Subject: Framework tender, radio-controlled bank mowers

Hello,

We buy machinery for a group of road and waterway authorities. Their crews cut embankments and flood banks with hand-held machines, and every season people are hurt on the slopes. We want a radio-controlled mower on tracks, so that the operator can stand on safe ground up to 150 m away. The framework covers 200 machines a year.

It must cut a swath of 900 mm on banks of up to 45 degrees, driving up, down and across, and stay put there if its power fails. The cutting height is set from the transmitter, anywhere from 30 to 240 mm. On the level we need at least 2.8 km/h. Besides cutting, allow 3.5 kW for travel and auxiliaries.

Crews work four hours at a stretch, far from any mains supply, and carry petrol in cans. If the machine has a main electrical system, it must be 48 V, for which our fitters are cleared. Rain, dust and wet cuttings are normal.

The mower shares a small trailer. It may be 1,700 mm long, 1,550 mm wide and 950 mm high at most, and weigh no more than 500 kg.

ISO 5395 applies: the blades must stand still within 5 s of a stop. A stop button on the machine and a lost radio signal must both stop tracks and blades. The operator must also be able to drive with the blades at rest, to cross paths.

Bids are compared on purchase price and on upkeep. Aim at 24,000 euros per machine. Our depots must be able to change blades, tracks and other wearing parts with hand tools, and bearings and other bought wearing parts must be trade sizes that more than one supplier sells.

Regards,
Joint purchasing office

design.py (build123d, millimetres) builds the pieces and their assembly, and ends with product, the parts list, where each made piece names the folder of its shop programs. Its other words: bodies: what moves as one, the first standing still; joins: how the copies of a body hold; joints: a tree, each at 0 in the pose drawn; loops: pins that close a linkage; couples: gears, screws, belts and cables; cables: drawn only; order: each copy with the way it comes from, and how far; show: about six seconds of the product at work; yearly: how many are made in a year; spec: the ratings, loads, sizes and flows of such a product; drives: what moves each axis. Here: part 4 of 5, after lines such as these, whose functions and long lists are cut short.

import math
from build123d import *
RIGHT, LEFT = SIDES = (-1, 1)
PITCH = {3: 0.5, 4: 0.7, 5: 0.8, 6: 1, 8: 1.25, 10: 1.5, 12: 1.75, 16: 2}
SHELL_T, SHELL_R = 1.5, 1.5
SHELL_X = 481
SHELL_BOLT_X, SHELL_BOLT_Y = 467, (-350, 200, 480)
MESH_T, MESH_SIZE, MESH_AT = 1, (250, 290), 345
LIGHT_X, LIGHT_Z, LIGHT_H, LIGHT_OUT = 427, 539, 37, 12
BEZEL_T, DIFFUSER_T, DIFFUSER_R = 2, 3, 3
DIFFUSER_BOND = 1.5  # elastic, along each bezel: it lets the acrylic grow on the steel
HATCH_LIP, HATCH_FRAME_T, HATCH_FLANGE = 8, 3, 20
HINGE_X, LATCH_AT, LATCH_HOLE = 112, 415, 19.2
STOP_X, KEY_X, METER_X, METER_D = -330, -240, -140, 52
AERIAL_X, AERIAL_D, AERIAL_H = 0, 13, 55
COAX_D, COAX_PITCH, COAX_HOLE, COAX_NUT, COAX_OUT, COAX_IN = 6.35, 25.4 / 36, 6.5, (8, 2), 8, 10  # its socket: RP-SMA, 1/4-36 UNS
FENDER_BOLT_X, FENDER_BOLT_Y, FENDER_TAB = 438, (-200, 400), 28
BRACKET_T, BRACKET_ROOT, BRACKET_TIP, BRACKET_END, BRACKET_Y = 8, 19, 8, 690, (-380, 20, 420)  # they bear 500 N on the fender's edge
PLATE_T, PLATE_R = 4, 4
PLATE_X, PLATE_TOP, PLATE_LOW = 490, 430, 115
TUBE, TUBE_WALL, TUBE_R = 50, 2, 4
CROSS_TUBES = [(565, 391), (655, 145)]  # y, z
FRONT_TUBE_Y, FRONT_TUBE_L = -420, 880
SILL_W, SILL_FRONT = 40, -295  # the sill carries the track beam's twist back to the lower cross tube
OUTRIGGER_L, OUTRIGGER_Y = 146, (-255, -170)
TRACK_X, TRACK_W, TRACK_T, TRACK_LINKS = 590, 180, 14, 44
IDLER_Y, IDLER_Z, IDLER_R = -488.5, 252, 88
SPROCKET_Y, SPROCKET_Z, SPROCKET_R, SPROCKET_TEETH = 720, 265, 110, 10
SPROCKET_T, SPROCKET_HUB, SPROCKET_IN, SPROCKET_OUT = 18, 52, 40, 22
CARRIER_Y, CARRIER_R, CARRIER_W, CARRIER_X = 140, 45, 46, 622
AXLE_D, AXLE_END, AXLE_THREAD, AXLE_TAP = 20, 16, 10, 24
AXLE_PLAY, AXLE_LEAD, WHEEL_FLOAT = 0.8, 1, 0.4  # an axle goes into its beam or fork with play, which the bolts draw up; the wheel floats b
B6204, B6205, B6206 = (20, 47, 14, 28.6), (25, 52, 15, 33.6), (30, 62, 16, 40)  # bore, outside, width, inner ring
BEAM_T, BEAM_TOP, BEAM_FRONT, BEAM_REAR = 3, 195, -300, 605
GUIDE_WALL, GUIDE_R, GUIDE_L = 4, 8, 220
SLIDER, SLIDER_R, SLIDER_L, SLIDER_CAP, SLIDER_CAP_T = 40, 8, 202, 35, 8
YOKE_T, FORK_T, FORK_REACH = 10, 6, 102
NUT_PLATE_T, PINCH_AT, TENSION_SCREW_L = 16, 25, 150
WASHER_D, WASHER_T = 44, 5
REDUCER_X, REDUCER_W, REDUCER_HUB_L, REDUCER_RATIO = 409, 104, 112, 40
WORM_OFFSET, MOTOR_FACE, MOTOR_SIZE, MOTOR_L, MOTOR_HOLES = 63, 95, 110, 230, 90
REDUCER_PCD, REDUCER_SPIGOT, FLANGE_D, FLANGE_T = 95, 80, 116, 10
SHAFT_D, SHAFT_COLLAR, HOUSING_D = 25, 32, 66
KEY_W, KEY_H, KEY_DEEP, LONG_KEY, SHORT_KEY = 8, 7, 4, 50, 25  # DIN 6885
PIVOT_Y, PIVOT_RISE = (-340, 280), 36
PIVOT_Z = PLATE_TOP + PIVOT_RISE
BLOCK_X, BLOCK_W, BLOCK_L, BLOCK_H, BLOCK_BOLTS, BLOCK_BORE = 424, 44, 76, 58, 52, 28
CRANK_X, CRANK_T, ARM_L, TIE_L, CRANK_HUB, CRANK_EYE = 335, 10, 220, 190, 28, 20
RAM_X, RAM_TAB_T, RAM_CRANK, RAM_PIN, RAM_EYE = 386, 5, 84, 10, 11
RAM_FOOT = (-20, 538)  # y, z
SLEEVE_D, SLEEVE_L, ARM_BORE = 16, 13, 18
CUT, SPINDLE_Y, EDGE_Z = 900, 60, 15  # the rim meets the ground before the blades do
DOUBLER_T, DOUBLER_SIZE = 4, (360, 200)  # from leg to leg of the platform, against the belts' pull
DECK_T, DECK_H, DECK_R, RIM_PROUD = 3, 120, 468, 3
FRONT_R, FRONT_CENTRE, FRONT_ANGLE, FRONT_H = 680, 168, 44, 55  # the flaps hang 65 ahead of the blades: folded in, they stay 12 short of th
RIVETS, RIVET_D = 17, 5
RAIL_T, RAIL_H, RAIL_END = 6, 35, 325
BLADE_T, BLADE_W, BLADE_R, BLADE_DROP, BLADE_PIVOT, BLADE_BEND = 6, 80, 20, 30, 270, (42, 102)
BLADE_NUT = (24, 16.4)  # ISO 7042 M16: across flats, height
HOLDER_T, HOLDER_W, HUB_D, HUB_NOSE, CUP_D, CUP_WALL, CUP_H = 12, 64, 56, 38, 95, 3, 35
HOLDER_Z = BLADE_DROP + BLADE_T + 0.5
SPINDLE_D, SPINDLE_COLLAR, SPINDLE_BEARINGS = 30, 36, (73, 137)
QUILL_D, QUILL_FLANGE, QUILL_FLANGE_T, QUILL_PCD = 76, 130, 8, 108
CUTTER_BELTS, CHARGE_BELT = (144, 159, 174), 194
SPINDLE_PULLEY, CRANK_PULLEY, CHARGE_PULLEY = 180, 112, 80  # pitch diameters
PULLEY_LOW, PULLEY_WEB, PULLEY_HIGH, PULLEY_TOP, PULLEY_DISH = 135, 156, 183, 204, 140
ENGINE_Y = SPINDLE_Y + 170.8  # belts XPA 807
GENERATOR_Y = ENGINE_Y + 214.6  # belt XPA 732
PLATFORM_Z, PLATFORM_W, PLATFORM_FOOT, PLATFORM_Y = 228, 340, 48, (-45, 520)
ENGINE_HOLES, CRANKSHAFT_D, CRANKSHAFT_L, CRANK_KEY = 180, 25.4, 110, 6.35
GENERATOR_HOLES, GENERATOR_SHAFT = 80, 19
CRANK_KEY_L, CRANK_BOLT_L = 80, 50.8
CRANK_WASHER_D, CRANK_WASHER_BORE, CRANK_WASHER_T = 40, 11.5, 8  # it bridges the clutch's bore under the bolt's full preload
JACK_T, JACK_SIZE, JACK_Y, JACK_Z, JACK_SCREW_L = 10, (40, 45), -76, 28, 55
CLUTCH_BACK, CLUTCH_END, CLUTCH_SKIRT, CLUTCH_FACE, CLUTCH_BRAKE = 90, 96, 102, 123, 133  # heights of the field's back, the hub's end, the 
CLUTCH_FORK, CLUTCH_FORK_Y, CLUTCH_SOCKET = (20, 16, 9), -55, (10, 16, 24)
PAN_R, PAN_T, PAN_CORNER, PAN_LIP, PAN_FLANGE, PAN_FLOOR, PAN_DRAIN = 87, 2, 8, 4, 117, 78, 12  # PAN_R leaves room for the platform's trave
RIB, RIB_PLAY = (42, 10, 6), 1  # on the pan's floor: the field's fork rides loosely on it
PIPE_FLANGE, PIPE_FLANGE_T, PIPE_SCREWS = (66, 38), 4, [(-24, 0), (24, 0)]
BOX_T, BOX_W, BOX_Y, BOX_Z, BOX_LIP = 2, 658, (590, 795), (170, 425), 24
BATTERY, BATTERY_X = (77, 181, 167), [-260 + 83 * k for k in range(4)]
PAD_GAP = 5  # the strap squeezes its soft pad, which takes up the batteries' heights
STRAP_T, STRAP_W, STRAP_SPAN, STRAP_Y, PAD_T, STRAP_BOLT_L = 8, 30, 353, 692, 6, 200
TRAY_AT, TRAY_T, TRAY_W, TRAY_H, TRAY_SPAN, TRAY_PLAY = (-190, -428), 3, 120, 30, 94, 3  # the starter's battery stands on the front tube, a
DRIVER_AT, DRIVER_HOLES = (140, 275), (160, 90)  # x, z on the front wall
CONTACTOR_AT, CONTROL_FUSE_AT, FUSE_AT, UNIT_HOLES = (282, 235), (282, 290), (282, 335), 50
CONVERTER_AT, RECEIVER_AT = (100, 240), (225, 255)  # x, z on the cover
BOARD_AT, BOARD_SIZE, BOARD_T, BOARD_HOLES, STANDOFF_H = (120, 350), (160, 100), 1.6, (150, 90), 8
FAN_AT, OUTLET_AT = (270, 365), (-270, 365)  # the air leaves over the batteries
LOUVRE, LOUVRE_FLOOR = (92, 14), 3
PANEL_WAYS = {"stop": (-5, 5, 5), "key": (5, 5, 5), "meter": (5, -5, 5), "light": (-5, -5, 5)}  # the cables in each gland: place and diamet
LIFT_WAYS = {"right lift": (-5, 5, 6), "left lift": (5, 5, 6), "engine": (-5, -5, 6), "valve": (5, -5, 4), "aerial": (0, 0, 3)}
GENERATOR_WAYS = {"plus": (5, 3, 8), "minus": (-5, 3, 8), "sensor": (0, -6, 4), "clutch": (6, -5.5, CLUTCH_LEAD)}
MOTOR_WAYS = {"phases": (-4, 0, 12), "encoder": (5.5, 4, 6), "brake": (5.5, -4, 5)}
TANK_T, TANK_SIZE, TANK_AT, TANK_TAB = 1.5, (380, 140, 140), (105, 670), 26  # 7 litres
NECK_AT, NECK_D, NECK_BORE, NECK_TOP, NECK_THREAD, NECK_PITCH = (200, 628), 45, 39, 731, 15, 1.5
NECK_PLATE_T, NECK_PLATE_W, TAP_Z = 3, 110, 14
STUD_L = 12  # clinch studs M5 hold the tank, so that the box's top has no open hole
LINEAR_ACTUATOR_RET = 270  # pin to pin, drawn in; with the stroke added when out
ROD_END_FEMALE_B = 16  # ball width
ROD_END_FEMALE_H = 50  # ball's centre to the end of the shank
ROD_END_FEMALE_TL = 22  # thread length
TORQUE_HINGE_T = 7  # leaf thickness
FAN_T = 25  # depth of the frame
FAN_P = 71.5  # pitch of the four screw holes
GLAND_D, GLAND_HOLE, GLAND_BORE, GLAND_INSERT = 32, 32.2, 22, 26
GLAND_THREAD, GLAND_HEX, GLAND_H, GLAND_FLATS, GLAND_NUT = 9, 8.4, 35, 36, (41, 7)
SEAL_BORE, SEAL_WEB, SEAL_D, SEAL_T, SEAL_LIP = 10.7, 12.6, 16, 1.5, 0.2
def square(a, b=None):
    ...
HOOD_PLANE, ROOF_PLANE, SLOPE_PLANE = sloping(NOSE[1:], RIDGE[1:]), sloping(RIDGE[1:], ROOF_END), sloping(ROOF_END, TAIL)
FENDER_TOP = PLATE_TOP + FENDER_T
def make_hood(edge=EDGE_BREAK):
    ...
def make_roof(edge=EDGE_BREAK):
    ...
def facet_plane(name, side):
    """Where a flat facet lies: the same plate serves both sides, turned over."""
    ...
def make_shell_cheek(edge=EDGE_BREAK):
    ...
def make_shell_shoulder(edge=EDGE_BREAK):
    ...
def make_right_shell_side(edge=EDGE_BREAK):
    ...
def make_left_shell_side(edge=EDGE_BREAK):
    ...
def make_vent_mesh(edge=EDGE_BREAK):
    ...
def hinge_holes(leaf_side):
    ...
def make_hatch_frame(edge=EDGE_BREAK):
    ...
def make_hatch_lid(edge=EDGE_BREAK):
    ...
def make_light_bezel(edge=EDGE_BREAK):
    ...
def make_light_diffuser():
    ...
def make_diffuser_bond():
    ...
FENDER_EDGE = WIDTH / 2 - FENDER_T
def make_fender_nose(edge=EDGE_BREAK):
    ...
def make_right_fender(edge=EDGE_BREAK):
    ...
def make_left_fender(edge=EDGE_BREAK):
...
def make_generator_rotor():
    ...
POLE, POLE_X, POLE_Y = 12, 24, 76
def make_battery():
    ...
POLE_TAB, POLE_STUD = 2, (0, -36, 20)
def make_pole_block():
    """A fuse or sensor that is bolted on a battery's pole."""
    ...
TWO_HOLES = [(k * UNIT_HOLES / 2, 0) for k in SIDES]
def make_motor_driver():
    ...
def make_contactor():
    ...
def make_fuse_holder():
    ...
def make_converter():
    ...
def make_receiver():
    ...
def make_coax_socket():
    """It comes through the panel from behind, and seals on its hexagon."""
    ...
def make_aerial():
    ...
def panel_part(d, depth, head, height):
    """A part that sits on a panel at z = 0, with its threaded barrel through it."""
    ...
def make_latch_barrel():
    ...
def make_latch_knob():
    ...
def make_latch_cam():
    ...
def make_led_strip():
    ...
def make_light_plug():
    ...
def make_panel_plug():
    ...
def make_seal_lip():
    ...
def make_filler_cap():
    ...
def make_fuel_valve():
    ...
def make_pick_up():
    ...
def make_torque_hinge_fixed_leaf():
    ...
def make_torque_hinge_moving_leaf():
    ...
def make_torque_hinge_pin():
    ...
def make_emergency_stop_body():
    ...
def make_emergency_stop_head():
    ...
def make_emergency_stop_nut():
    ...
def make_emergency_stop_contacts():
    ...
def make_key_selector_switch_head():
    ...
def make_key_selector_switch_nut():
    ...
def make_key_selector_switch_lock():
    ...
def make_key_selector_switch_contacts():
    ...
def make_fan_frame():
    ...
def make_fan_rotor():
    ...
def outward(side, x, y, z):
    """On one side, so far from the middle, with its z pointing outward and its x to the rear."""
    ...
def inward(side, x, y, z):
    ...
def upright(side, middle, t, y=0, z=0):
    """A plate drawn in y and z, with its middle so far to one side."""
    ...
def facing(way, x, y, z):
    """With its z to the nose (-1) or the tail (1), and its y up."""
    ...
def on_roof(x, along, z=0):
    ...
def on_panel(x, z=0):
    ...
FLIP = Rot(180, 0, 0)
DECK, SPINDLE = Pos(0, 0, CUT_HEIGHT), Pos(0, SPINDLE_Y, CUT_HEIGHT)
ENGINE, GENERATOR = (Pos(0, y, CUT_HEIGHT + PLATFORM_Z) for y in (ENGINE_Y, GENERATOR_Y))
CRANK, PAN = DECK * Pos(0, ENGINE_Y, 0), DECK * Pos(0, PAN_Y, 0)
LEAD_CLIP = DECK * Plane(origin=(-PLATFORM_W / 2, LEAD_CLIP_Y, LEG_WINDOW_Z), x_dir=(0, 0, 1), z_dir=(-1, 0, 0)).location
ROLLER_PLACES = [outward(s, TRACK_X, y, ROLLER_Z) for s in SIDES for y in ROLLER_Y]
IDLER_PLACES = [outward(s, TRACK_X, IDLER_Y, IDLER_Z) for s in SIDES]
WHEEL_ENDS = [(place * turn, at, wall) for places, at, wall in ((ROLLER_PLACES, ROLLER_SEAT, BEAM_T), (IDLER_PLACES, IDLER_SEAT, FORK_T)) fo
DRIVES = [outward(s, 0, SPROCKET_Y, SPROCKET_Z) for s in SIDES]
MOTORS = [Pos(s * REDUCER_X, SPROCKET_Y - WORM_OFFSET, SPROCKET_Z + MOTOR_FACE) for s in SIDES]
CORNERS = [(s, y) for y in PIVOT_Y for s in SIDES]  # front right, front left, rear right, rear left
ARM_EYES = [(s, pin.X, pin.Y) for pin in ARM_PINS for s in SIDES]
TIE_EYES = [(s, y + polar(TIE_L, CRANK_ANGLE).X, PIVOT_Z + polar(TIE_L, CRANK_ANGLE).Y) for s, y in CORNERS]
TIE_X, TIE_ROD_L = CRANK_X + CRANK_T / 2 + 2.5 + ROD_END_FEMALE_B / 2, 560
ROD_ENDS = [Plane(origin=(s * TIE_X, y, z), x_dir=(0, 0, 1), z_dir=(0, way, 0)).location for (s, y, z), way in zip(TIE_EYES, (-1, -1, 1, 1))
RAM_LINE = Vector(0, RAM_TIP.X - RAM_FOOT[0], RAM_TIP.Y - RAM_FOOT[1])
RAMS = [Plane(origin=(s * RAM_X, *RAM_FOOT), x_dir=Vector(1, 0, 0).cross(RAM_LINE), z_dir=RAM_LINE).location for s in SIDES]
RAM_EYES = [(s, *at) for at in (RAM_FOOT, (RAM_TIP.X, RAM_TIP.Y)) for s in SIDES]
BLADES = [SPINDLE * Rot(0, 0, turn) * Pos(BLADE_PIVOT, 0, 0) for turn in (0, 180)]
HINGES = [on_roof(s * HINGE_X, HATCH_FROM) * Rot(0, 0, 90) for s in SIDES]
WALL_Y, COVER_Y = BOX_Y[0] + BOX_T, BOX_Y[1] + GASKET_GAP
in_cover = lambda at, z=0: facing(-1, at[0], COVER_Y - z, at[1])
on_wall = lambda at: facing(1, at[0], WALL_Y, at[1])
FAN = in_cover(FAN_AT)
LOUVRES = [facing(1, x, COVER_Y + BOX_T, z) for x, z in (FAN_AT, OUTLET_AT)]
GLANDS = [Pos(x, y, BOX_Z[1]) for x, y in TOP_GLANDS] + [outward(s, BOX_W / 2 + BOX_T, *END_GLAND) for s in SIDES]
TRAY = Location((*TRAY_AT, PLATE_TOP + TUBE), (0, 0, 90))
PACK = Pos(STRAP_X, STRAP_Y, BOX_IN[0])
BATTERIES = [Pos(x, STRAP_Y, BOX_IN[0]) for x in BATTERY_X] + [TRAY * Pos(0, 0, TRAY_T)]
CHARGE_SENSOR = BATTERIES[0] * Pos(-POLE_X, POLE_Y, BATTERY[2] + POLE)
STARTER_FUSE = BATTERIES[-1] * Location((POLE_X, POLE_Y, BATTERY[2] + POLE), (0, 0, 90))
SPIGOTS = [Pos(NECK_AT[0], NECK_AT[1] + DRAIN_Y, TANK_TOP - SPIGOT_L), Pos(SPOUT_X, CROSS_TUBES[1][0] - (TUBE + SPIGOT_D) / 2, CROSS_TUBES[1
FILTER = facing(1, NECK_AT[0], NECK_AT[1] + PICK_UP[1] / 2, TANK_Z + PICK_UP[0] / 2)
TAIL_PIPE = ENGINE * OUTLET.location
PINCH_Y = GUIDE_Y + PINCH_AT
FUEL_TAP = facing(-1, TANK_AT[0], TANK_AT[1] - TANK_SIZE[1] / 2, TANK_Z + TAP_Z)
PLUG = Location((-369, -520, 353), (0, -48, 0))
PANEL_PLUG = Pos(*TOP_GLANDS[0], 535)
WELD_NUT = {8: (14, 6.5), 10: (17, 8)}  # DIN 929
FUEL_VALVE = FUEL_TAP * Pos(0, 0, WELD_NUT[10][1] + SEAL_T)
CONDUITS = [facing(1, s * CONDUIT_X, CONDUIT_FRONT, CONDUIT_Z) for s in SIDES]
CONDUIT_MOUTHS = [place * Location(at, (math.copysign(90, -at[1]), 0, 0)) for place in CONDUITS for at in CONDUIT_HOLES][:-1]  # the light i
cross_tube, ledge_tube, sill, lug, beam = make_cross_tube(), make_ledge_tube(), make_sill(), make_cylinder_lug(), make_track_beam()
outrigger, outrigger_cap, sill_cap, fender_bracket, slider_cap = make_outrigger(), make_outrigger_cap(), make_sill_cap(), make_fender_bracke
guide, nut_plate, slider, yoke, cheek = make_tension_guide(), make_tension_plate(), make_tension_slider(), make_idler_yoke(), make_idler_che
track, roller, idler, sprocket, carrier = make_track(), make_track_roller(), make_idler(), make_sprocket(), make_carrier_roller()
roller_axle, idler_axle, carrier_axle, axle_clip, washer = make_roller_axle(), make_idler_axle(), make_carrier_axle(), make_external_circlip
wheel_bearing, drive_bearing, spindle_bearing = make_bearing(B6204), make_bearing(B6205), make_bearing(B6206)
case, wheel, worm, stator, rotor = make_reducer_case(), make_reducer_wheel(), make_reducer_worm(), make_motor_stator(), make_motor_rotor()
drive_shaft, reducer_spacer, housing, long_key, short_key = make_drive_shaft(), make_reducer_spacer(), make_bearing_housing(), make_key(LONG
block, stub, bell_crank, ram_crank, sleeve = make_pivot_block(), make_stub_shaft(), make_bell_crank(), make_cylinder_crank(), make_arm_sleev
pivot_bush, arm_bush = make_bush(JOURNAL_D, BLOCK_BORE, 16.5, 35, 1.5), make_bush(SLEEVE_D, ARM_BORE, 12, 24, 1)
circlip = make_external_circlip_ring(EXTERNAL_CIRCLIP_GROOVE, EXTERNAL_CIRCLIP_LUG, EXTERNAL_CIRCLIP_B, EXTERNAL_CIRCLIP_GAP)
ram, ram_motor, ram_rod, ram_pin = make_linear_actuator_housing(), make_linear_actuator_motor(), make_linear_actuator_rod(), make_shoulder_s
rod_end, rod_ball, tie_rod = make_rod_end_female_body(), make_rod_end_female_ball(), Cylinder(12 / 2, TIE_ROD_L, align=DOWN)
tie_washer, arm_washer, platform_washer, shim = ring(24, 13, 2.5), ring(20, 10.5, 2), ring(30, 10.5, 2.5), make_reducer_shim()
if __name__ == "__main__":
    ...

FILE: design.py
    rail, jack_lug, rivet, blade, blade_sleeve = make_deck_rail(), make_jack_lug(), make_rivet(), make_blade(), make_blade_sleeve()
    blade_nut = make_nut(16, size=BLADE_NUT)
    cutter_belt, charge_belt = make_belt(SPINDLE_PULLEY, CRANK_PULLEY, ENGINE_Y - SPINDLE_Y), make_belt(CRANK_PULLEY, CHARGE_PULLEY, GENERATOR_Y - ENGINE_Y)
    box_end, tank_end, battery, fuse_holder, bezel = make_box_end(), make_tank_end(), make_battery(), make_fuse_holder(), make_light_bezel()
    conduit_grommet, gland, gland_nut, motor_insert, louvre = make_grommet(), make_gland(), make_nut(GLAND_D, size=GLAND_NUT), make_gland_insert(MOTOR_WAYS), make_louvre()
    pole_block, spigot, tank_stud, tank_nut = make_pole_block(), make_drain_spigot(), make_clinch_stud(), make_flange_nut(5)
    shell_cheek, shoulder, fender_nose = make_shell_cheek(), make_shell_shoulder(), make_fender_nose()
    fixed_leaf, moving_leaf, hinge_pin = make_torque_hinge_fixed_leaf(), make_torque_hinge_moving_leaf(), make_torque_hinge_pin()
    flange = {size: make_flange_bolt(*size) for size in ((5, 10), (5, 16), (6, 12), (8, 16), (8, 20), (8, 40), (10, 20), (10, 25), (10, 35), (12, 30), (16, 40))}
    nut, nyloc = {d: make_nut(d) for d in (10, 12, 16)}, {d: make_nut(d, True) for d in (4, 6, 8, 10, 12)}
    weld_nut, clinch_nut, standoff = {d: make_nut(d, size=size) for d, size in WELD_NUT.items()}, make_clinch_nut(), ring(4.2, 3, STANDOFF_H)
    housing_screw, motor_screw, board_screw, fan_screw = make_screw(8, 55, "cap"), make_screw(8, 25, "cap"), make_screw(3, 6, "pan"), make_screw(4, 40, "button")
    tension_screw, jack_screw, tie_bolt, strap_bolt, hinge_screw = make_hex_bolt(16, TENSION_SCREW_L), make_hex_bolt(10, JACK_SCREW_L), make_hex_bolt(12, 45), make_hex_bolt(8, STRAP_BOLT_L), make_sunk_screw(6, 20)
    louvre_screw, diffuser_bond = make_screw(4, 12, "button"), make_diffuser_bond()
    arm_in, arm_out = CRANK_X - CRANK_T / 2, CRANK_X + CRANK_T / 2
    assembly = Compound(children=[
        make_right_side_plate(),  # Right side plate-1
        make_left_side_plate(),  # Left side plate-1
        *[outward(LEFT, -PLATE_IN, y, z) * cross_tube for y, z in CROSS_TUBES],  # Cross tube
        outward(LEFT, -FRONT_TUBE_L / 2, FRONT_TUBE_Y, PLATE_TOP + TUBE / 2) * make_front_tube(),  # Front tube-1
        *[place * ledge_tube for place in CONDUITS],  # Ledge tube
        *[place * conduit_grommet for place in CONDUIT_MOUTHS],  # Conduit grommet
        *[facing(1, s * (PLATE_X + SILL_W / 2), SILL_FRONT, CROSS_TUBES[1][1]) * sill for s in SIDES],  # Sill
        *[facing(1, s * (PLATE_X + SILL_W / 2), SILL_FRONT + SILL_L, CROSS_TUBES[1][1]) * sill_cap for s in SIDES],  # Sill cap
        *[upright(s, RAM_X, RAM_TAB_T, *RAM_FOOT) * lug for s in SIDES],  # Cylinder lug
        *[outward(s, PLATE_X, y, BEAM_TOP + SILL_W / 2) * outrigger for s in SIDES for y in OUTRIGGER_Y],  # Outrigger
        *[outward(s, PLATE_X + OUTRIGGER_L, sum(OUTRIGGER_Y) / 2, BEAM_TOP + SILL_W / 2) * outrigger_cap for s in SIDES],  # Outrigger cap
        *[facing(-s, 0, y + s * BRACKET_T / 2, 0) * fender_bracket for s in SIDES for y in BRACKET_Y],  # Fender bracket
        *[Pos(s * FENDER_BOLT_X, y, LEDGE_UNDER) * FLIP * weld_nut[8] for s in SIDES for y in FENDER_BOLT_Y],  # Fender nut
        *[Pos(s * TRACK_X, 0, 0) * beam for s in SIDES],  # Track beam
        *[Location((s * TRACK_X, GUIDE_Y, GUIDE_Z), (-90, 0, 0)) * guide for s in SIDES],  # Tension guide
        *[facing(1, s * TRACK_X, GUIDE_Y + GUIDE_L, GUIDE_Z) * nut_plate for s in SIDES],  # Tension plate
        *[Pos(s * TRACK_X, PINCH_Y, GUIDE_Z + TUBE / 2) * weld_nut[10] for s in SIDES],  # Pinch nut
        *[Pos(s * TRACK_X, PINCH_Y, SLIDER_Z + SLIDER / 2 + 20) * flange[10, 20] for s in SIDES],  # Pinch bolt
        *[facing(1, s * TRACK_X, SLIDER_Y, SLIDER_Z) * slider for s in SIDES],  # Tension slider
        *[facing(1, s * TRACK_X, SLIDER_Y + SLIDER_L, SLIDER_Z) * slider_cap for s in SIDES],  # Slider cap
        *[facing(1, s * TRACK_X, SLIDER_Y - YOKE_T, IDLER_Z) * yoke for s in SIDES],  # Idler yoke
        *[place * Pos(0, 0, FORK_IN) * cheek for place, _, _ in WHEEL_ENDS[-4:]],  # Idler cheek
        *[facing(1, s * TRACK_X, SLIDER_Y + SLIDER_L + SLIDER_CAP_T + TENSION_SCREW_L, GUIDE_Z) * tension_screw for s in SIDES],  # Tension screw
        *[facing(1, s * TRACK_X, GUIDE_Y + GUIDE_L + NUT_PLATE_T, GUIDE_Z) * nut[16] for s in SIDES],  # Tension nut
        *[Pos(s * TRACK_X, 0, 0) * track for s in SIDES],  # Rubber track
        *[place * roller for place in ROLLER_PLACES],  # Track roller
        *[place * roller_axle for place in ROLLER_PLACES],  # Roller axle
        *[place * idler for place in IDLER_PLACES],  # Idler
        *[place * idler_axle for place in IDLER_PLACES],  # Idler axle
        *[place * Pos(0, 0, at - B6204[2]) * wheel_bearing[0] for place, at, _ in WHEEL_ENDS],  # Wheel bearing inner ring
        *[place * Pos(0, 0, at - B6204[2]) * wheel_bearing[1] for place, at, _ in WHEEL_ENDS],  # Wheel bearing outer ring
        *[place * Pos(0, 0, at + WHEEL_FLOAT / 2 + 0.05) * axle_clip for place, at, _ in WHEEL_ENDS],  # Axle circlip
        *[place * Pos(0, 0, at + AXLE_END + wall) * flange[10, 25] for place, at, wall in WHEEL_ENDS],  # Axle bolt
        *[outward(s, PLATE_X, CARRIER_Y, CARRIER_Z) * carrier_axle for s in SIDES],  # Carrier axle
        *[outward(s, CARRIER_X, CARRIER_Y, CARRIER_Z) * carrier for s in SIDES],  # Carrier roller
        *[outward(s, PLATE_X + CARRIER_END, CARRIER_Y, CARRIER_Z) * washer for s in SIDES],  # Carrier washer
        *[place * flange[10, 25] for s in SIDES for place in (inward(s, PLATE_IN, CARRIER_Y, CARRIER_Z), outward(s, PLATE_X + CARRIER_END + WASHER_T, CARRIER_Y, CARRIER_Z))],  # Carrier bolt
        *[Pos(s * REDUCER_X, SPROCKET_Y, SPROCKET_Z) * case for s in SIDES],  # Reducer case
        *[place * Pos(0, 0, REDUCER_X) * wheel for place in DRIVES],  # Reducer worm wheel
        *[place * worm for place in MOTORS],  # Reducer worm
        *[place * stator for place in MOTORS],  # Track motor stator
        *[place * rotor for place in MOTORS],  # Track motor rotor
        *[place * Pos(x, y, 12) * motor_screw for place in MOTORS for x, y in square(MOTOR_HOLES)],  # Motor screw
        *[place * end * reducer_spacer for place in DRIVES for end in (Pos(0, 0, REDUCER_FACE), Pos(0, 0, REDUCER_FACE - REDUCER_W) * FLIP)],  # Reducer spacer
        *[place * Pos(0, 0, BOX_W / 2 + BOX_T) * shim for place in DRIVES],  # Reducer shim
        *[place * Pos(0, 0, BOX_W / 2) * spot * FLIP * flange[8, 40] for place in DRIVES for spot in PolarLocations(REDUCER_PCD / 2, 4, 45)],  # Reducer bolt
        *[place * Pos(0, 0, PLATE_X) * housing for place in DRIVES],  # Bearing housing
        *[place * Pos(0, 0, PLATE_X + FLANGE_T) * spot * housing_screw for place in DRIVES for spot in PolarLocations(REDUCER_PCD / 2, 4, 45)],  # Housing screw
        *[place * drive_shaft for place in DRIVES],  # Drive shaft
        *[place * Pos(SHAFT_D / 2 - KEY_DEEP, 0, at) * long_key for place in DRIVES for at in DRIVE_KEYS],  # Drive key

        *[place * Pos(0, 0, SUPPORT_X) * drive_bearing[0] for place in DRIVES],  # Drive bearing inner ring
        *[place * Pos(0, 0, SUPPORT_X) * drive_bearing[1] for place in DRIVES],  # Drive bearing outer ring
        *[place * Pos(0, 0, TRACK_X) * sprocket for place in DRIVES],  # Sprocket
        *[place * end * washer for place in DRIVES for end in (Pos(0, 0, HUB_FROM) * FLIP, Pos(0, 0, TRACK_X + SPROCKET_OUT))],  # Drive washer
        *[place * end * Pos(0, 0, WASHER_T) * flange[10, 25] for place in DRIVES for end in (Pos(0, 0, HUB_FROM) * FLIP, Pos(0, 0, TRACK_X + SPROCKET_OUT))],  # Drive bolt
        *[outward(LEFT, s * BLOCK_X, y, PIVOT_Z) * block for s, y in CORNERS],  # Pivot block
        *[outward(k, k * s * BLOCK_X + BLOCK_W / 2, y, PIVOT_Z) * pivot_bush for s, y in CORNERS for k in SIDES],  # Pivot bush
        *[Pos(s * BLOCK_X, y + k * BLOCK_BOLTS / 2, LEDGE_UNDER) * FLIP * flange[10, 20] for s, y in CORNERS for k in SIDES],  # Block bolt
        outward(LEFT, 0, PIVOT_Y[0], PIVOT_Z) * make_cross_shaft(),  # Cross shaft-1
        *[outward(s, 0, PIVOT_Y[1], PIVOT_Z) * stub for s in SIDES],  # Stub shaft
        *[outward(s, CLIP_X + 0.05, y, PIVOT_Z) * circlip for s, y in CORNERS],  # Circlip
        *[upright(s, CRANK_X, CRANK_T, y, PIVOT_Z) * bell_crank for s, y in CORNERS],  # Bell crank
        *[upright(s, RAM_X, RAM_TAB_T, PIVOT_Y[0], PIVOT_Z) * ram_crank for s in SIDES],  # Cylinder crank
        *[inward(s, arm_in, y, z) * arm_bush for s, y, z in ARM_EYES],  # Arm bush
        *[outward(s, RAIL_X, y, z) * sleeve for s, y, z in ARM_EYES],  # Arm sleeve
        *[inward(s, RAIL_X - RAIL_T, y, z) * flange[10, 35] for s, y, z in ARM_EYES],  # Arm bolt
        *[outward(s, RAIL_X + SLEEVE_L, y, z) * arm_washer for s, y, z in ARM_EYES],  # Arm washer
        *[outward(s, RAIL_X + SLEEVE_L + 2, y, z) * nyloc[10] for s, y, z in ARM_EYES],  # Arm nut
        *[place * rod_end for place in ROD_ENDS],  # Rod end body
        *[place * rod_ball for place in ROD_ENDS],  # Rod end ball
        *[place * Pos(0, 0, -ROD_END_FEMALE_H) * FLIP * nut[12] for place in ROD_ENDS],  # Tie rod nut
        *[place * Pos(0, 0, (TIE_ROD_L + PIVOT_Y[0] - PIVOT_Y[1]) / 2) * tie_rod for place in ROD_ENDS[:2]],  # Tie rod
        *[outward(s, arm_out, y, z) * tie_washer for s, y, z in TIE_EYES],  # Tie washer
        *[outward(s, TIE_X + ROD_END_FEMALE_B / 2, y, z) * tie_bolt for s, y, z in TIE_EYES],  # Tie bolt
        *[inward(s, arm_in, y, z) * nyloc[12] for s, y, z in TIE_EYES],  # Tie bolt nut
        *[place * ram for place in RAMS],  # Lift cylinder housing
        *[place * ram_motor for place in RAMS],  # Lift cylinder motor
        *[place * Pos(0, 0, RAM_LINE.length - LINEAR_ACTUATOR_RET) * ram_rod for place in RAMS],  # Lift cylinder rod
        *[outward(s, RAM_X + 15, y, z) * ram_pin for s, y, z in RAM_EYES],  # Cylinder pin
        *[inward(s, RAM_X - 15, y, z) * nyloc[8] for s, y, z in RAM_EYES],  # Cylinder pin nut
        DECK * Pos(0, 0, DECK_H - DECK_T) * make_deck_top(),  # Deck top-1
        SPINDLE * Pos(0, 0, DECK_H - DECK_T - DOUBLER_T) * make_deck_doubler(),  # Deck doubler-1
        SPINDLE * make_deck_rim(),  # Deck rim-1
        DECK * Pos(0, ARC_Y, 0) * make_deck_front(),  # Deck front-1
        DECK * Pos(0, ARC_Y, 0) * make_skirt(),  # Skirt-1
        DECK * Pos(0, ARC_Y, 0) * make_skirt_band(),  # Skirt band-1
        *[DECK * Pos(0, ARC_Y, 0) * radial(a, FRONT_R + RIVET_GRIP, RIVET_Z) * rivet for a in RIVET_ANGLES],  # Skirt rivet
        *[DECK * upright(s, RAIL_X - RAIL_T / 2, RAIL_T, 0, DECK_H) * rail for s in SIDES],  # Deck rail
        *[DECK * facing(1, s * (PLATFORM_W - PLATE_T) / 2, JACK_Y, DECK_H) * jack_lug for s in SIDES],  # Jack lug
        *[DECK * facing(-1, s * (PLATFORM_W - PLATE_T) / 2, PLATFORM_Y[0] - JACK_SCREW_L, DECK_H + JACK_Z) * jack_screw for s in SIDES],  # Jack screw
        *[DECK * facing(-1, s * (PLATFORM_W - PLATE_T) / 2, JACK_Y, DECK_H + JACK_Z) * nut[10] for s in SIDES],  # Jack nut
        DECK * make_engine_platform(),  # Engine platform-1
        *[DECK * Pos(x, y, DECK_H - DECK_T) * FLIP * flange[10, 25] for x, y in PLATFORM_BOLTS],  # Platform bolt
        *[DECK * Pos(x, y, DECK_H + PLATE_T) * platform_washer for x, y in PLATFORM_BOLTS],  # Platform washer
        *[DECK * Pos(x, y, DECK_H + PLATE_T + 2.5) * nyloc[10] for x, y in PLATFORM_BOLTS],  # Platform nut
        ENGINE * make_engine_block(),  # Engine block-1
        ENGINE * make_engine_shroud(),  # Engine shroud-1
        ENGINE * make_engine_silencer(),  # Engine silencer-1
        ENGINE * make_crankshaft(),  # Engine crankshaft-1
        TAIL_PIPE * make_pipe_flange(),  # Pipe flange-1
        TAIL_PIPE * Pos(0, 0, PIPE_FLANGE_T) * make_tail_pipe(),  # Tail pipe-1
        *[TAIL_PIPE * Pos(x, y, PIPE_FLANGE_T) * flange[6, 12] for x, y in PIPE_SCREWS],  # Pipe screw
        *[ENGINE * Pos(x, y, -PLATE_T) * FLIP * flange[10, 25] for x, y in square(ENGINE_HOLES)],  # Engine bolt
        CRANK * make_crank_pulley(),  # Crank pulley-1
        CRANK * make_clutch_rotor(),  # Clutch rotor-1
        CRANK * make_clutch_pulley(),  # Clutch pulley-1
        CRANK * make_clutch_field(),  # Clutch field-1
        CRANK * Pos(0, 0, CLUTCH_END) * FLIP * make_crank_washer(),  # Crank washer-1
        CRANK * Pos(0, 0, CLUTCH_END - CRANK_WASHER_T) * FLIP * make_hex_bolt(11.11, CRANK_BOLT_L, 10),  # Crank bolt-1
        PAN * Pos(0, 0, PAN_FLOOR) * make_clutch_pan(),  # Clutch pan-1
        PAN * upright(LEFT, 0, RIB[2], CLUTCH_FORK_Y, PAN_FLOOR) * make_pan_rib(),  # Pan rib-1
        *[PAN * Pos(at.X, at.Y, DECK_H) * weld_nut[8] for at in PAN_BOLTS],  # Pan nut
        *[PAN * Pos(at.X, at.Y, PAN_TOP - PAN_T) * FLIP * flange[8, 16] for at in PAN_BOLTS],  # Pan bolt
        LEAD_CLIP * make_p_clip_band(),  # Clip band-1
        LEAD_CLIP * make_p_clip_liner(),  # Clip liner-1
        LEAD_CLIP * Pos(P_CLIP_HX, 0, 2 * P_CLIP_T + 0.2) * flange[5, 16],  # Clip screw-1
        LEAD_CLIP * Pos(P_CLIP_HX, 0, -PLATE_T) * FLIP * make_nut(5, True),  # Clip nut-1
        GENERATOR * make_generator_stator(),  # Generator stator-1
        GENERATOR * make_generator_rotor(),  # Generator rotor-1
        *[GENERATOR * Pos(x, y, -PLATE_T) * FLIP * flange[8, 20] for x, y in square(GENERATOR_HOLES)],  # Generator bolt
        GENERATOR * Pos(0, 0, -PLATFORM_Z) * make_generator_pulley(),  # Generator pulley-1
        GENERATOR * Pos(0, 0, CHARGE_LOW - PLATFORM_Z) * FLIP * washer,  # Generator washer-1
        GENERATOR * Pos(0, 0, CHARGE_LOW - WASHER_T - PLATFORM_Z) * FLIP * flange[8, 20],  # Generator pulley bolt-1
        *[SPINDLE * Pos(0, 0, z) * cutter_belt for z in CUTTER_BELTS],  # Cutter belt
        ENGINE * Pos(0, 0, CHARGE_BELT - PLATFORM_Z) * charge_belt,  # Generator belt-1
        SPINDLE * make_spindle_housing(),  # Spindle housing-1
        *[SPINDLE * Pos(0, 0, DECK_H - DECK_T - DOUBLER_T) * spot * FLIP * flange[8, 16] for spot in PolarLocations(QUILL_PCD / 2, 4, 45)],  # Spindle housing bolt
        *[SPINDLE * Pos(0, 0, z) * spindle_bearing[0] for z in SPINDLE_BEARINGS],  # Spindle bearing inner ring
        *[SPINDLE * Pos(0, 0, z) * spindle_bearing[1] for z in SPINDLE_BEARINGS],  # Spindle bearing outer ring
        SPINDLE * Pos(0, 0, SPINDLE_BEARINGS[0] + B6206[2]) * make_wave_washer(),  # Wave washer-1
        SPINDLE * make_spindle(),  # Spindle-1
        *[SPINDLE * Pos(SPINDLE_D / 2 - KEY_DEEP, 0, z) * short_key for z in SPINDLE_KEYS],  # Spindle key
        SPINDLE * Pos(0, 0, UPPER_RACE) * make_pulley_spacer(),  # Pulley spacer-1
        SPINDLE * make_spindle_pulley(),  # Spindle pulley-1
        *[SPINDLE * end * washer for end in (Pos(0, 0, HOLDER_Z) * FLIP, Pos(0, 0, PULLEY_HIGH))],  # Spindle washer
        *[SPINDLE * end * Pos(0, 0, WASHER_T) * flange[12, 30] for end in (Pos(0, 0, HOLDER_Z) * FLIP, Pos(0, 0, PULLEY_HIGH))],  # Spindle bolt
        SPINDLE * Pos(0, 0, HOLDER_Z) * make_blade_holder(),  # Blade holder-1
        SPINDLE * make_holder_hub(),  # Holder hub-1
        SPINDLE * Pos(0, 0, HOLDER_Z + HOLDER_T) * make_wrap_cup(),  # Wrap cup-1
        *[place * blade for place in BLADES],  # Blade
        *[place * Pos(0, 0, BLADE_DROP - 0.5) * blade_sleeve for place in BLADES],  # Blade sleeve
        *[place * Pos(0, 0, BLADE_DROP - 0.5) * FLIP * flange[16, 40] for place in BLADES],  # Blade bolt
        *[place * Pos(0, 0, HOLDER_Z + HOLDER_T) * blade_nut for place in BLADES],  # Blade nut
        make_control_box(),  # Control box-1
        *[upright(s, (BOX_W + BOX_T) / 2, BOX_T) * box_end for s in SIDES],  # Box end
        *[facing(-1, x, BOX_Y[1] - BOX_T, z) * clinch_nut for x, z in COVER_SCREWS],  # Cover clinch nut
        *[Pos(x, y, BOX_IN[1]) * tank_stud for x, y in TANK_STUDS],  # Tank stud
        *[place * gland for place in GLANDS],  # Gland
        *[place * Pos(0, 0, -BOX_T) * FLIP * gland_nut for place in GLANDS],  # Gland nut
        GLANDS[0] * make_gland_insert(PANEL_WAYS),  # Panel gland insert-1
        GLANDS[1] * make_gland_insert(LIFT_WAYS),  # Lift gland insert-1
        GLANDS[2] * make_gland_insert(GENERATOR_WAYS),  # Generator gland insert-1
        *[place * motor_insert for place in GLANDS[3:]],  # Motor gland insert
        *[place * battery for place in BATTERIES],  # Battery
        PACK * make_battery_frame(),  # Battery frame-1
        PACK * Pos(0, 0, BATTERY[2] + PAD_GAP - PAD_T) * make_battery_pad(),  # Battery pad-1
        PACK * Pos(0, 0, BATTERY[2] + PAD_GAP) * make_battery_strap(),  # Battery strap-1
        TRAY * make_battery_tray(),  # Battery tray-1
        BATTERIES[-1] * Pos(0, 0, BATTERY[2] + PAD_GAP - PAD_T) * make_tray_pad(),  # Tray pad-1
        BATTERIES[-1] * Pos(0, 0, BATTERY[2] + PAD_GAP) * make_tray_strap(),  # Tray strap-1
        *[place * Pos(k * span / 2, 0, 0) * FLIP * strap_bolt for place, span in ((PACK * Pos(0, 0, -BOX_T), STRAP_SPAN), (TRAY, TRAY_SPAN)) for k in SIDES],  # Strap bolt
        CHARGE_SENSOR * pole_block,  # Charge sensor-1
        STARTER_FUSE * pole_block,  # Starter fuse-1
        *[place * Pos(0, 0, POLE_TAB) * flange[5, 10] for place in (CHARGE_SENSOR, STARTER_FUSE)],  # Pole bolt
        on_wall(DRIVER_AT) * make_motor_driver(),  # Motor driver-1
        on_wall(CONTACTOR_AT) * make_contactor(),  # Contactor-1
        on_wall(FUSE_AT) * fuse_holder,  # Main fuse-1
        on_wall(CONTROL_FUSE_AT) * fuse_holder,  # Control fuse-1
        *[facing(-1, x, BOX_Y[0], z) * flange[5, 10] for x, z in WALL_SCREWS],  # Wall screw
        in_cover((0, 0), -BOX_T) * make_box_cover(),  # Box cover-1
        in_cover((0, 0)) * make_cover_gasket(),  # Cover gasket-1
        *[facing(1, x, COVER_Y + BOX_T, z) * flange[5, 10] for x, z in COVER_SCREWS],  # Cover screw
        in_cover(CONVERTER_AT) * make_converter(),  # Converter-1
        *[facing(1, x, COVER_Y + BOX_T, z) * flange[5, 10] for x, z in CONVERTER_SCREWS],  # Converter screw
        *[in_cover(at, -BOX_T) * standoff for at in BOARD_POSTS],  # Standoff
        in_cover(BOARD_AT, STANDOFF_H - BOX_T) * make_relay_board(),  # Relay board-1
        *[in_cover(at, STANDOFF_H - BOX_T + BOARD_T) * board_screw for at in BOARD_POSTS],  # Board screw
        in_cover(RECEIVER_AT) * make_receiver(),  # Receiver-1
        FAN * make_fan_frame(),  # Fan frame-1
        FAN * make_fan_rotor(),  # Fan rotor-1
        *[place * louvre for place in LOUVRES],  # Filter louvre
        *[FAN * Pos(x, y, -BOX_T - LOUVRE_FLOOR) * FLIP * fan_screw for x, y in square(FAN_P)],  # Fan screw
        *[LOUVRES[1] * Pos(x, y, LOUVRE_FLOOR) * louvre_screw for x, y in square(FAN_P)],  # Louvre screw
        *[in_cover(OUTLET_AT) * Pos(x, y, 0) * nyloc[4] for x, y in square(FAN_P)],  # Louvre nut
        *[FAN * Pos(x, y, FAN_T) * nyloc[4] for x, y in square(FAN_P)],  # Fan nut
        Pos(*TANK_AT, BOX_Z[1]) * make_tank_base(),  # Tank base-1
        Pos(*TANK_AT, TANK_Z) * make_tank_shell(),  # Tank shell-1
        *[Pos(TANK_AT[0], 0, 0) * upright(s, (TANK_SIZE[0] + TANK_T) / 2, TANK_T, TANK_AT[1], TANK_Z) * tank_end for s in SIDES],  # Tank end
        Pos(*NECK_AT, TANK_TOP) * make_neck_plate(),  # Neck plate-1
        Pos(*NECK_AT, TANK_TOP + NECK_PLATE_T) * make_spill_cup(),  # Spill cup-1
        *[place * spigot for place in SPIGOTS],  # Drain spigot
        Pos(*NECK_AT, TANK_TOP + NECK_PLATE_T) * make_filler_neck(),  # Filler neck-1
        Pos(*NECK_AT, NECK_TOP) * make_filler_cap(),  # Filler cap-1
        FUEL_TAP * weld_nut[10],  # Outlet nut-1
        FUEL_VALVE * Pos(0, 0, -SEAL_T) * ring(SEAL_D, SEAL_WEB, SEAL_T),  # Outlet seal ring-1
        FUEL_VALVE * Pos(0, 0, -SEAL_T) * make_seal_lip(),  # Outlet seal lip-1
        FUEL_VALVE * make_fuel_valve(),  # Fuel valve-1
        FILTER * make_pick_up(),  # Fuel filter-1
        *[Pos(x, y, TANK_Z) * tank_nut for x, y in TANK_STUDS],  # Tank nut
        make_right_fender(),  # Right fender-1
        make_left_fender(),  # Left fender-1
        *[Pos(x, 0, 0) * fender_nose for x in (-FENDER_EDGE, SHELL_X)],  # Fender nose
        *[Pos(s * FENDER_BOLT_X, y, FENDER_TOP) * flange[8, 16] for s in SIDES for y in FENDER_BOLT_Y],  # Fender bolt
        make_hood(),  # Hood-1
        make_roof(),  # Roof-1
        make_right_shell_side(),  # Right shell side-1
        make_left_shell_side(),  # Left shell side-1
        *[facet_plane("cheek", s).location * shell_cheek for s in SIDES],  # Shell cheek
        *[facet_plane("shoulder", s).location * shoulder for s in SIDES],  # Shell shoulder
        *[Pos(s * SHELL_BOLT_X, y, FENDER_TOP + SHELL_T) * weld_nut[8] for s in SIDES for y in SHELL_BOLT_Y],  # Shell nut
        *[Pos(s * SHELL_BOLT_X, y, LEDGE_UNDER) * FLIP * flange[8, 20] for s in SIDES for y in SHELL_BOLT_Y],  # Shell bolt
        HOOD_PLANE.location * Pos(0, MESH_AT, -SHELL_T - MESH_T) * make_vent_mesh(),  # Vent mesh-1
        *[Pos(0, 0, z) * bezel for z in (LIGHT_Z - BEZEL_T, LIGHT_Z + LIGHT_H)],  # Light bezel
        Pos(0, 0, LIGHT_Z + 3) * make_led_strip(),  # LED strip-1
        Pos(0, 0, LIGHT_Z + DIFFUSER_BOND) * make_light_diffuser(),  # Light diffuser-1
        *[Pos(0, 0, z) * diffuser_bond for z in (LIGHT_Z, LIGHT_Z + LIGHT_H - DIFFUSER_BOND)],  # Diffuser bond
        PLUG * make_light_plug(),  # Light plug-1
        PANEL_PLUG * make_panel_plug(),  # Panel plug-1
        on_roof(0, 0, -SHELL_T - HATCH_FRAME_T) * make_hatch_frame(),  # Hatch frame-1
        on_roof(0, 0, -SHELL_T) * make_hatch_lid(),  # Hatch lid-1
        *[place * fixed_leaf for place in HINGES],  # Hinge fixed leaf
        *[place * moving_leaf for place in HINGES],  # Hinge moving leaf
        *[place * hinge_pin for place in HINGES],  # Hinge pin
        *[on_roof(*at, TORQUE_HINGE_T) * hinge_screw for k in SIDES for at in hinge_holes(k)],  # Hinge screw
        *[on_roof(*at, -SHELL_T - under) * FLIP * nyloc[6] for k, under in zip(SIDES, (HATCH_FRAME_T, 0)) for at in hinge_holes(k)],  # Hinge nut
        on_roof(0, LATCH_AT) * make_latch_barrel(),  # Latch barrel-1
        on_roof(0, LATCH_AT) * make_latch_knob(),  # Latch knob-1
        on_roof(0, LATCH_AT) * make_latch_cam(),  # Latch cam-1
        on_roof(0, LATCH_AT, -16.6) * FLIP * make_screw(5, 10, "button"),  # Latch screw-1
        on_roof(0, LATCH_AT, -SHELL_T) * FLIP * make_nut(19, size=(22, 3)),  # Latch nut-1
        on_panel(STOP_X) * make_emergency_stop_body(),  # Emergency stop body-1
        on_panel(STOP_X) * make_emergency_stop_head(),  # Emergency stop head-1
        on_panel(STOP_X) * make_emergency_stop_nut(),  # Emergency stop nut-1
        on_panel(STOP_X) * make_emergency_stop_contacts(),  # Emergency stop contacts-1
        on_panel(KEY_X) * make_key_selector_switch_head(),  # Key switch head-1

        on_panel(KEY_X) * make_key_selector_switch_lock(),  # Key switch lock-1
        on_panel(KEY_X) * make_key_selector_switch_nut(),  # Key switch nut-1
        on_panel(KEY_X) * make_key_selector_switch_contacts(),  # Key switch contacts-1
        on_panel(METER_X) * panel_part(METER_D, 32, 58, 5),  # Charge meter-1
        on_panel(METER_X, -SHELL_T) * FLIP * ring(62, METER_D, 8),  # Meter nut-1
        on_panel(AERIAL_X) * make_coax_socket(),  # Coax socket-1
        on_panel(AERIAL_X) * make_nut(COAX_D, size=COAX_NUT),  # Aerial nut-1
        on_panel(AERIAL_X, COAX_NUT[1]) * make_aerial(),  # Aerial-1
    ])


def c(piece, *numbers):
    """Names of copies."""
    return [f"{piece}-{k}" for k in numbers or (1,)]


def n(piece, last, first=1):
    return c(piece, *range(first, last + 1))


def one(*pieces):
    return [f"{piece}-1" for piece in pieces]


def point(place, *at):
    return [round(v, 3) for v in (place * Pos(*at or (0, 0, 0))).position]


def thread(male, d, start, end, pitch=None):
    start, end = ([0, 0, at] if isinstance(at, (int, float)) else list(at) for at in (start, end))
    return {"male": male, "d": d, "pitch": pitch or PITCH[d], "from": start, "to": end}


def bought(name, finish, material, grams=None, *threads, **more):
    return {"bought": name, "finish": finish, "material": material, **({"grams": grams} if grams else {}), **({"threads": list(threads)} if threads else {}), **more}


def flange_bolt(d, length, more=""):
    return bought(f"hex flange bolt M{d} x {length}, class 8.8, zinc plated, DIN 6921{more}", "zinc steel", "steel, class 8.8", None, thread(True, d, 0, -length))


def made(material, finish, *names, folder=None):
    return {name: {"folder": folder or name.lower().replace(" ", "_"), "material": material, "finish": finish} for name in names}


def standard(size, *names):
    return {name: {"bought": size} for name in names}


S235, S355, DC01, C45, ALUMINIUM = "mild steel S235", "structural steel S355", "steel DC01", "steel C45", "aluminium 6061-T6"
BLACK, GREY, LOCKED = "#17181a paint", "#45474b paint", ", with thread lock"
REDUCER = "worm gear reducer NMRV063, 40 to 1, hollow output 25, input 19"
MOTOR = "brushless servo motor 110 frame, 48 V 1500 W, 3000 rpm, 4.8 N m, with encoder and a spring-applied brake of 5 N m, 24 V 12 W"
PETROL = "petrol motor, four-stroke engine 608 cc, 16 kW, vertical shaft 25.4 x 110, 12 V starter and charging coil, oil and fuel pumps, automatic choke, silencer with spark arrester, governed to 3200 rpm"
CLUTCH = "electromagnetic PTO clutch-brake for mowers, 24 V 40 W, 110 N m, spring-applied brake of 12 N m, bore 25.4, reverse mount, with pulley 112 for three belts SPA"
P_CLIP = "P-clip 5 mm, band 12 wide, rubber-lined steel, M5"
DYNAMO = "permanent magnet generator 56 V 3500 W with rectifier, and a regulator that holds the charging current to 6 A by a battery sensor"
GLAND = "cable gland M32 x 1.5, nylon, IP68, with a slit insert for several cables"
CYLINDER, HINGE = "electric linear actuator 24 V, 6000 N, 5 mm/s, stroke 100, deep fork, limit switches and potentiometer", "adjustable friction hinge 60 x 60, left, set to 3 N m by the nut on its pin, for M6"
STOP, KEY = "mushroom emergency stop switch for a 22 mm hole in 1.5 mm sheet, twist release, 2 NC, 10 A", "key switch for a 22 mm hole in 1.5 mm sheet, off and on, 1 NO, 10 A"
SEAL = "bonded seal M10, 10.7 x 16 x 1.5, nitrile"
COAX = "RP-SMA bulkhead jack, IP67, on a coaxial lead of 3 mm, with its nut"
LATCH, ROD_END, COOLER = "quarter-turn cam latch 19 mm with wing knob", "female rod end M12, right-hand, bore 12, 19 kN", "axial fan 80 x 80 x 25, 24 V, 64 m3/h"
tapped = lambda holes, d=5, depth=10, z=0: [thread(False, d, (x, y, z), (x, y, z + depth)) for x, y in holes]
reducer_holes = [thread(False, 8, (s * REDUCER_W / 2, *at), (s * (REDUCER_W / 2 - 18), *at)) for s in SIDES for at in square(REDUCER_PCD / math.sqrt(2))]
crank_end, generator_end = -CRANKSHAFT_L, CHARGE_LOW + 1 - PLATFORM_Z

pieces = {
    **made(S355, BLACK, "Right side plate", "Left side plate", "Ledge tube", "Cylinder lug", "Track beam", "Cross shaft", "Stub shaft", "Bell crank", "Cylinder crank", "Blade holder", "Fender bracket"),
    **made(S235, BLACK, "Cross tube", "Front tube", "Sill", "Sill cap", "Outrigger", "Outrigger cap", "Tension guide", "Tension plate", "Tension slider", "Slider cap", "Idler yoke", "Idler cheek", "Deck top", "Deck doubler", "Deck rim", "Deck front",
           "Skirt band", "Deck rail", "Jack lug", "Engine platform", "Pan rib", "Holder hub", "Wrap cup", "Neck plate", "Filler neck", "Spill cup", "Drain spigot", "Battery strap", "Tray strap"),
    **made(S235, GREY, "Right fender", "Left fender", "Fender nose"),
    **made(DC01, BLACK, "Vent mesh", "Control box", "Box end", "Battery tray", "Box cover", "Tank base", "Tank shell", "Tank end", "Clutch pan"),
    **made(DC01, GREY, "Hood", "Roof", "Right shell side", "Left shell side", "Shell cheek", "Shell shoulder", "Hatch frame", "Light bezel"),
    **made("aluminium 5052-H32", GREY, "Hatch lid"),
    **made("cast iron", BLACK, "Track roller"),
    **made("ductile iron", BLACK, "Idler", "Sprocket"),
    **made(C45, "zinc steel", "Roller axle", "Idler axle", "Carrier axle", "Arm sleeve"),
    **made(C45, "blackened steel", "Blade sleeve"),
    **made("alloy steel 42CrMo4", "blackened steel", "Drive shaft", "Spindle"),
    **made(S235, "zinc steel", "Pulley spacer", "Bearing housing", "Spindle housing"),
    **made(DC01, "zinc steel", "Reducer shim"),
    **made("stainless steel 304", "stainless steel", "Tail pipe", "Pipe flange"),
    **made(S235, "zinc steel", "Carrier washer", "Drive washer", "Generator washer", "Spindle washer", folder="end_washer"),
    **made(S355, "zinc steel", "Crank washer"),
    **made(ALUMINIUM, "aluminium", "Reducer spacer", "Pivot block", "Spindle pulley", "Crank pulley", "Generator pulley"),
    **made("acetal (POM)", "#e8e0c8 plastic", "Carrier roller"),
    **made("wear steel 450 HB", BLACK, "Blade"),
    **made("acrylic", "white plastic", "Light diffuser"),
    **made("rubber EPDM", "black rubber", "Battery frame", "Battery pad", "Tray pad"),
    **made("foam", "black rubber", "Cover gasket"),  # closed-cell EPDM, self-adhesive
    **made("FR4", "green", "Relay board"),
    "Skirt": {"folder": "skirt", "material": "rubber EPDM", "finish": "black rubber", "flexible": True},
    "Rubber track": bought("rubber track 180 x 72 x 44, steel cords and core bars, dual guides", "#2b2c2e rubber", "rubber", 20000, flexible=True),
    "Reducer case": bought(REDUCER, BLACK, "aluminium", 3600, *reducer_holes, *tapped([(x, y - WORM_OFFSET) for x, y in square(MOTOR_HOLES)], 8, -12, MOTOR_FACE)),
    "Reducer worm wheel": bought(REDUCER, "bronze", "bronze rim on a steel hub", 1800),
    "Reducer worm": bought(REDUCER, "steel", "hardened steel", 800),
    "Track motor stator": bought(MOTOR, BLACK, "aluminium, iron and copper", 6100),
    "Track motor rotor": bought(MOTOR, "steel", "steel and magnets", 2400),
    "Engine block": bought(PETROL, "aluminium", "aluminium", 23000, *tapped(square(ENGINE_HOLES), 10, 25)),
    "Engine shroud": bought(PETROL, "black plastic", "PP", 2500),
    "Engine silencer": bought(PETROL, "blackened steel", "steel", 2500, *[thread(False, 6, *(point(OUTLET.location, x, y, z) for z in (0, -12))) for x, y in PIPE_SCREWS]),
    "Engine crankshaft": bought(PETROL, "steel", "steel", 11100, thread(False, 11.11, crank_end, crank_end + 30, 1.27)),
    "Clutch rotor": bought(CLUTCH, "zinc steel", "steel", 1300),
    "Clutch pulley": bought(CLUTCH, "zinc steel", "steel", 1700),
    "Clutch field": bought(CLUTCH, "zinc steel", "steel and copper", 1400),
    "Clip band": bought(P_CLIP, "zinc steel", "zinc steel", 4.2),
    "Clip liner": {**bought(P_CLIP, "black rubber", "rubber", 0.6), "flexible": True},
    "Generator stator": bought(DYNAMO, "aluminium", "aluminium, iron and copper", 5200, *tapped(square(GENERATOR_HOLES), 8, 20)),
    "Generator rotor": bought(DYNAMO, "steel", "steel and magnets", 2800, thread(False, 8, generator_end, generator_end + 20)),
    "Cutter belt": bought("cogged wedge V-belt XPA 807, 12.7 x 10, of a matched set", "black rubber", "rubber", 89, flexible=True),
    "Generator belt": bought("cogged wedge V-belt XPA 732, 12.7 x 10", "black rubber", "rubber", 81, flexible=True),
    "Lift cylinder housing": bought(CYLINDER, "aluminium", "aluminium and zinc", 819),
    "Lift cylinder motor": bought(CYLINDER, "black paint", "steel", 525),
    "Lift cylinder rod": bought(CYLINDER, "chrome", "stainless steel", 476),
    "Rod end body": bought(ROD_END, "zinc steel", "zinc steel", 81, thread(False, 12, -ROD_END_FEMALE_H, ROD_END_FEMALE_TL - ROD_END_FEMALE_H)),
    "Rod end ball": bought(ROD_END, "chrome", "bearing steel", 26),
    "Pivot bush": bought("flanged plain bush 25 x 28 x 16.5, flange 35, plastic", "dark grey plastic", "filled pa6 with solid lubricant", 4),
    "Arm bush": bought("flanged plain bush 16 x 18 x 12, flange 24, plastic", "dark grey plastic", "filled pa6 with solid lubricant", 1.3),
    "Circlip": bought("shaft circlip DIN 471 25 x 1.2, groove 23.9 x 1.3", "blackened spring steel", "spring steel", 1.8),
    "Axle circlip": bought("shaft circlip DIN 471 20 x 1.2, groove 19 x 1.3", "blackened spring steel", "spring steel", 1.3),
    "Wave washer": bought("wave spring washer for bearing 6206, 61.6 x 52.3 x 0.7, 120 N", "bright steel", "spring steel", 4.6),
    "Platform washer": bought("large washer ISO7093 M10, 30 x 2.5, zinc steel", "zinc steel", "mild steel", 12),
    "Drive key": bought("parallel key DIN 6885 A 8 x 7 x 50", "steel", "steel C45"),
    "Spindle key": bought("parallel key DIN 6885 A 8 x 7 x 25", "steel", "steel C45"),
    **{f"{name} bearing {part} ring": bought(f"sealed ball bearing {number}-2RS, {size[0]} x {size[1]} x {size[2]}", "steel", "bearing steel", grams)
       for name, number, size, masses in (("Wheel", 6204, B6204, (34, 72)), ("Drive", 6205, B6205, (42, 86)), ("Spindle", 6206, B6206, (65, 135))) for part, grams in zip(("inner", "outer"), masses)},
    **{name: flange_bolt(10, 25, LOCKED) for name in ("Axle bolt", "Carrier bolt", "Drive bolt", "Engine bolt")},
    **{name: flange_bolt(10, 20, LOCKED) for name in ("Pinch bolt", "Block bolt")},
    **{name: flange_bolt(8, 20, LOCKED) for name in ("Generator bolt", "Generator pulley bolt", "Shell bolt")},
    "Platform bolt": flange_bolt(10, 25), "Arm bolt": flange_bolt(10, 35), "Spindle housing bolt": flange_bolt(8, 16, LOCKED), "Fender bolt": flange_bolt(8, 16, LOCKED),
    "Pan bolt": flange_bolt(8, 16, LOCKED), "Clip screw": flange_bolt(5, 16),
    "Reducer bolt": flange_bolt(8, 40, LOCKED), "Spindle bolt": flange_bolt(12, 30, LOCKED), "Blade bolt": flange_bolt(16, 40, LOCKED),
    "Blade nut": bought("all-metal prevailing-torque lock nut ISO 7042 M16, class 10, zinc plated", "zinc steel", "steel, class 10", None, thread(False, 16, 0, BLADE_NUT[1])),
    **{name: flange_bolt(5, 10, LOCKED) for name in ("Wall screw", "Cover screw", "Converter screw")},
    "Pole bolt": flange_bolt(5, 10), "Pipe screw": flange_bolt(6, 12, ", with a serrated locking flange"),
    "Tank nut": bought("serrated flange nut M5, class 8, zinc plated, DIN 6923", "zinc steel", "steel, class 8", None, thread(False, 5, 0, 5)),
    "Crank bolt": bought("hexagon bolt 7/16-20 UNF x 2, grade 8" + LOCKED, "zinc steel", "steel", None, thread(True, 11.11, 0, -CRANK_BOLT_L, 1.27)),
    "Cylinder pin": bought("fitted socket bolt, shank 10 x 30, thread M8 x 13, class 12.9", "blackened steel", "steel", None, thread(True, 8, -30, -43)),
    **{name: bought("hexagon weld nut M10, DIN 929", BLACK, "mild steel", None, thread(False, 10, 0, WELD_NUT[10][1])) for name in ("Pinch nut", "Outlet nut")},
    **{name: bought("hexagon weld nut M8, DIN 929", finish, "mild steel", None, thread(False, 8, 0, WELD_NUT[8][1])) for name, finish in (("Shell nut", GREY), ("Fender nut", BLACK), ("Pan nut", BLACK))},
    **standard(f"ISO4017 M16x{TENSION_SCREW_L}", "Tension screw"), **standard(f"ISO4017 M10x{JACK_SCREW_L}", "Jack screw"), **standard("ISO4017 M12x45", "Tie bolt"), **standard(f"ISO4017 M8x{STRAP_BOLT_L}", "Strap bolt"),  # strap, motor and housing screws go in with thread lock
    **standard("ISO4032 M16", "Tension nut"), **standard("ISO4032 M12", "Tie rod nut"), **standard("ISO4032 M10", "Jack nut"),
    **standard("ISO7040 M12", "Tie bolt nut"), **standard("ISO7040 M10", "Arm nut", "Platform nut"), **standard("ISO7040 M8", "Cylinder pin nut"), **standard("ISO7040 M6", "Hinge nut"), **standard("ISO7040 M5", "Clip nut"), **standard("ISO10511 M4", "Fan nut", "Louvre nut"),
    **standard("ISO4762 M8x25", "Motor screw"), **standard("ISO4762 M8x55", "Housing screw"), **standard("ISO10642 M6x20", "Hinge screw"), **standard("ISO7045 M3x6", "Board screw"),
    **standard("ISO7380 M5x10", "Latch screw"), **standard("ISO7380 M4x40", "Fan screw"), **standard("ISO7380 M4x12", "Louvre screw"), **standard("ISO7089 M12", "Tie washer"), **standard("ISO7089 M10", "Arm washer"),
    **standard(f"ROD M12x{TIE_ROD_L}", "Tie rod"), **standard(f"RIVET {RIVET_D}x{RIVET_GRIP}", "Skirt rivet"), **standard("CLINCH M5", "Cover clinch nut"), **standard(f"STUD M5x{STUD_L}", "Tank stud"), **standard(f"STANDOFF M3x{STANDOFF_H}", "Standoff"),
    "Gland": bought(GLAND, "black plastic", "pa6", 27, thread(True, GLAND_D, 0, -GLAND_THREAD, 1.5)),
    "Gland nut": bought(GLAND, "black plastic", "pa6", 5.5, thread(False, GLAND_D, 0, GLAND_NUT[1], 1.5)),
    **{f"{name} gland insert": bought(GLAND, "black rubber", "rubber EPDM", 9) for name in ("Panel", "Lift", "Generator", "Motor")},
    "Filter louvre": bought("rain louvre with filter mat for a fan of 80 mm, IP54", "black plastic", "ASA", 45),
    "Conduit grommet": bought("push-in rubber grommet with a tapered lip, hole 20, bore 15, for 2 mm sheet", "black rubber", "rubber", 2),
    "Battery": bought("sealed lead-acid battery 12 V 20 Ah, 181 x 77 x 167, poles M5", "dark grey plastic", "ABS and lead", 5900, *tapped([(k * POLE_X, POLE_Y) for k in SIDES], 5, -10, BATTERY[2] + POLE)),
    "Starter fuse": bought("terminal fuse 58 V 150 A on its block for a battery's pole", "red plastic", "PA6", 60),
    "Charge sensor": bought("current sensor 200 A for a battery's pole", "black plastic", "PA6", 70),
    "Control fuse": bought("bolt-down fuse 58 V 15 A in its holder", "black plastic", "PA6", 100, *tapped(TWO_HOLES)),
    "Motor driver": bought("dual-channel brushless motor driver 48 V, 2 x 40 A, 80 A peak", BLACK, "aluminium", 1600, *tapped(square(*DRIVER_HOLES))),
    "Contactor": bought("sealed dc contactor 48 V 200 A, coil 24 V", "black plastic", "PA6", 430, *tapped(TWO_HOLES)),
    "Main fuse": bought("bolt-down fuse 58 V 125 A in its holder", "black plastic", "PA6", 110, *tapped(TWO_HOLES)),
    "Converter": bought("potted dc converter 48 V to 24 V, 15 A, fused, with an enable input", "aluminium", "aluminium", 300, *tapped(TWO_HOLES)),
    "Receiver": bought("radio control receiver 2.4 GHz, 10 channels, 5 V, with failsafe", "black plastic", "ABS", 19),
    "Aerial": bought("external stub antenna 2.4 GHz, 2 dBi, weatherproof, with RP-SMA plug", "black plastic", "ASA", 9, thread(False, COAX_D, 0, COAX_OUT, COAX_PITCH)),
    "Coax socket": bought(COAX, "nickel", "brass", 5, thread(True, COAX_D, COAX_OUT, -SHELL_T, COAX_PITCH)),
    "Aerial nut": bought(COAX, "nickel", "brass", 0.5, thread(False, COAX_D, 0, COAX_NUT[1], COAX_PITCH)),
    "Fan frame": bought(COOLER, "black plastic", "pbt, glass-filled", 43.5),
    "Fan rotor": bought(COOLER, "dark grey plastic", "pbt, glass-filled, on a steel ring magnet", 30),
    "Filler cap": bought("vented fuel cap M45 x 1.5 with NBR seal, spill-proof: its two-way breather opens at +70 and -10 mbar", "yellow plastic", "PA6", 30, thread(False, NECK_D, 0, 3 - NECK_THREAD, NECK_PITCH)),
    "Fuel valve": bought("fuel shut-off solenoid valve 24 V 6 W, normally closed, M10, two hose tails", "brass", "brass", 110, thread(True, 10, 0, -10)),
    "Fuel filter": bought("weighted fuel pick-up with a sintered filter, 14 x 28, hose 5", "brass", "brass", 25),
    "Outlet seal ring": bought(SEAL, "zinc steel", "zinc steel", 0.9),
    "Outlet seal lip": bought(SEAL, "black rubber", "rubber NBR", 0.07),
    "LED strip": bought("sealed LED strip 24 V 12 W, white, 31 x 8", "white plastic", "silicone", 220, flexible=True),
    "Diffuser bond": bought("elastic polyurethane adhesive for acrylic glazing, white, UV-stable, laid 3 x 1.5", "white plastic", "polyurethane", 5, flexible=True),
    "Light plug": bought("two-pole keyed plug and socket 6.3 mm, 24 V 15 A", "white plastic", "PA6", 8),
    "Panel plug": bought("six-pole keyed plug and socket 6.3 mm, 60 V 15 A", "white plastic", "PA6", 18),
    "Hinge fixed leaf": bought(HINGE, "zinc steel", "zinc die-cast", 101),
    "Hinge moving leaf": bought(HINGE, "zinc steel", "zinc die-cast", 83),
    "Hinge pin": bought(HINGE, "stainless steel", "stainless steel 303", 23),
    "Latch barrel": bought(LATCH, "black paint", "zinc die-cast", 25, thread(True, 19, 0, -14, 1)),
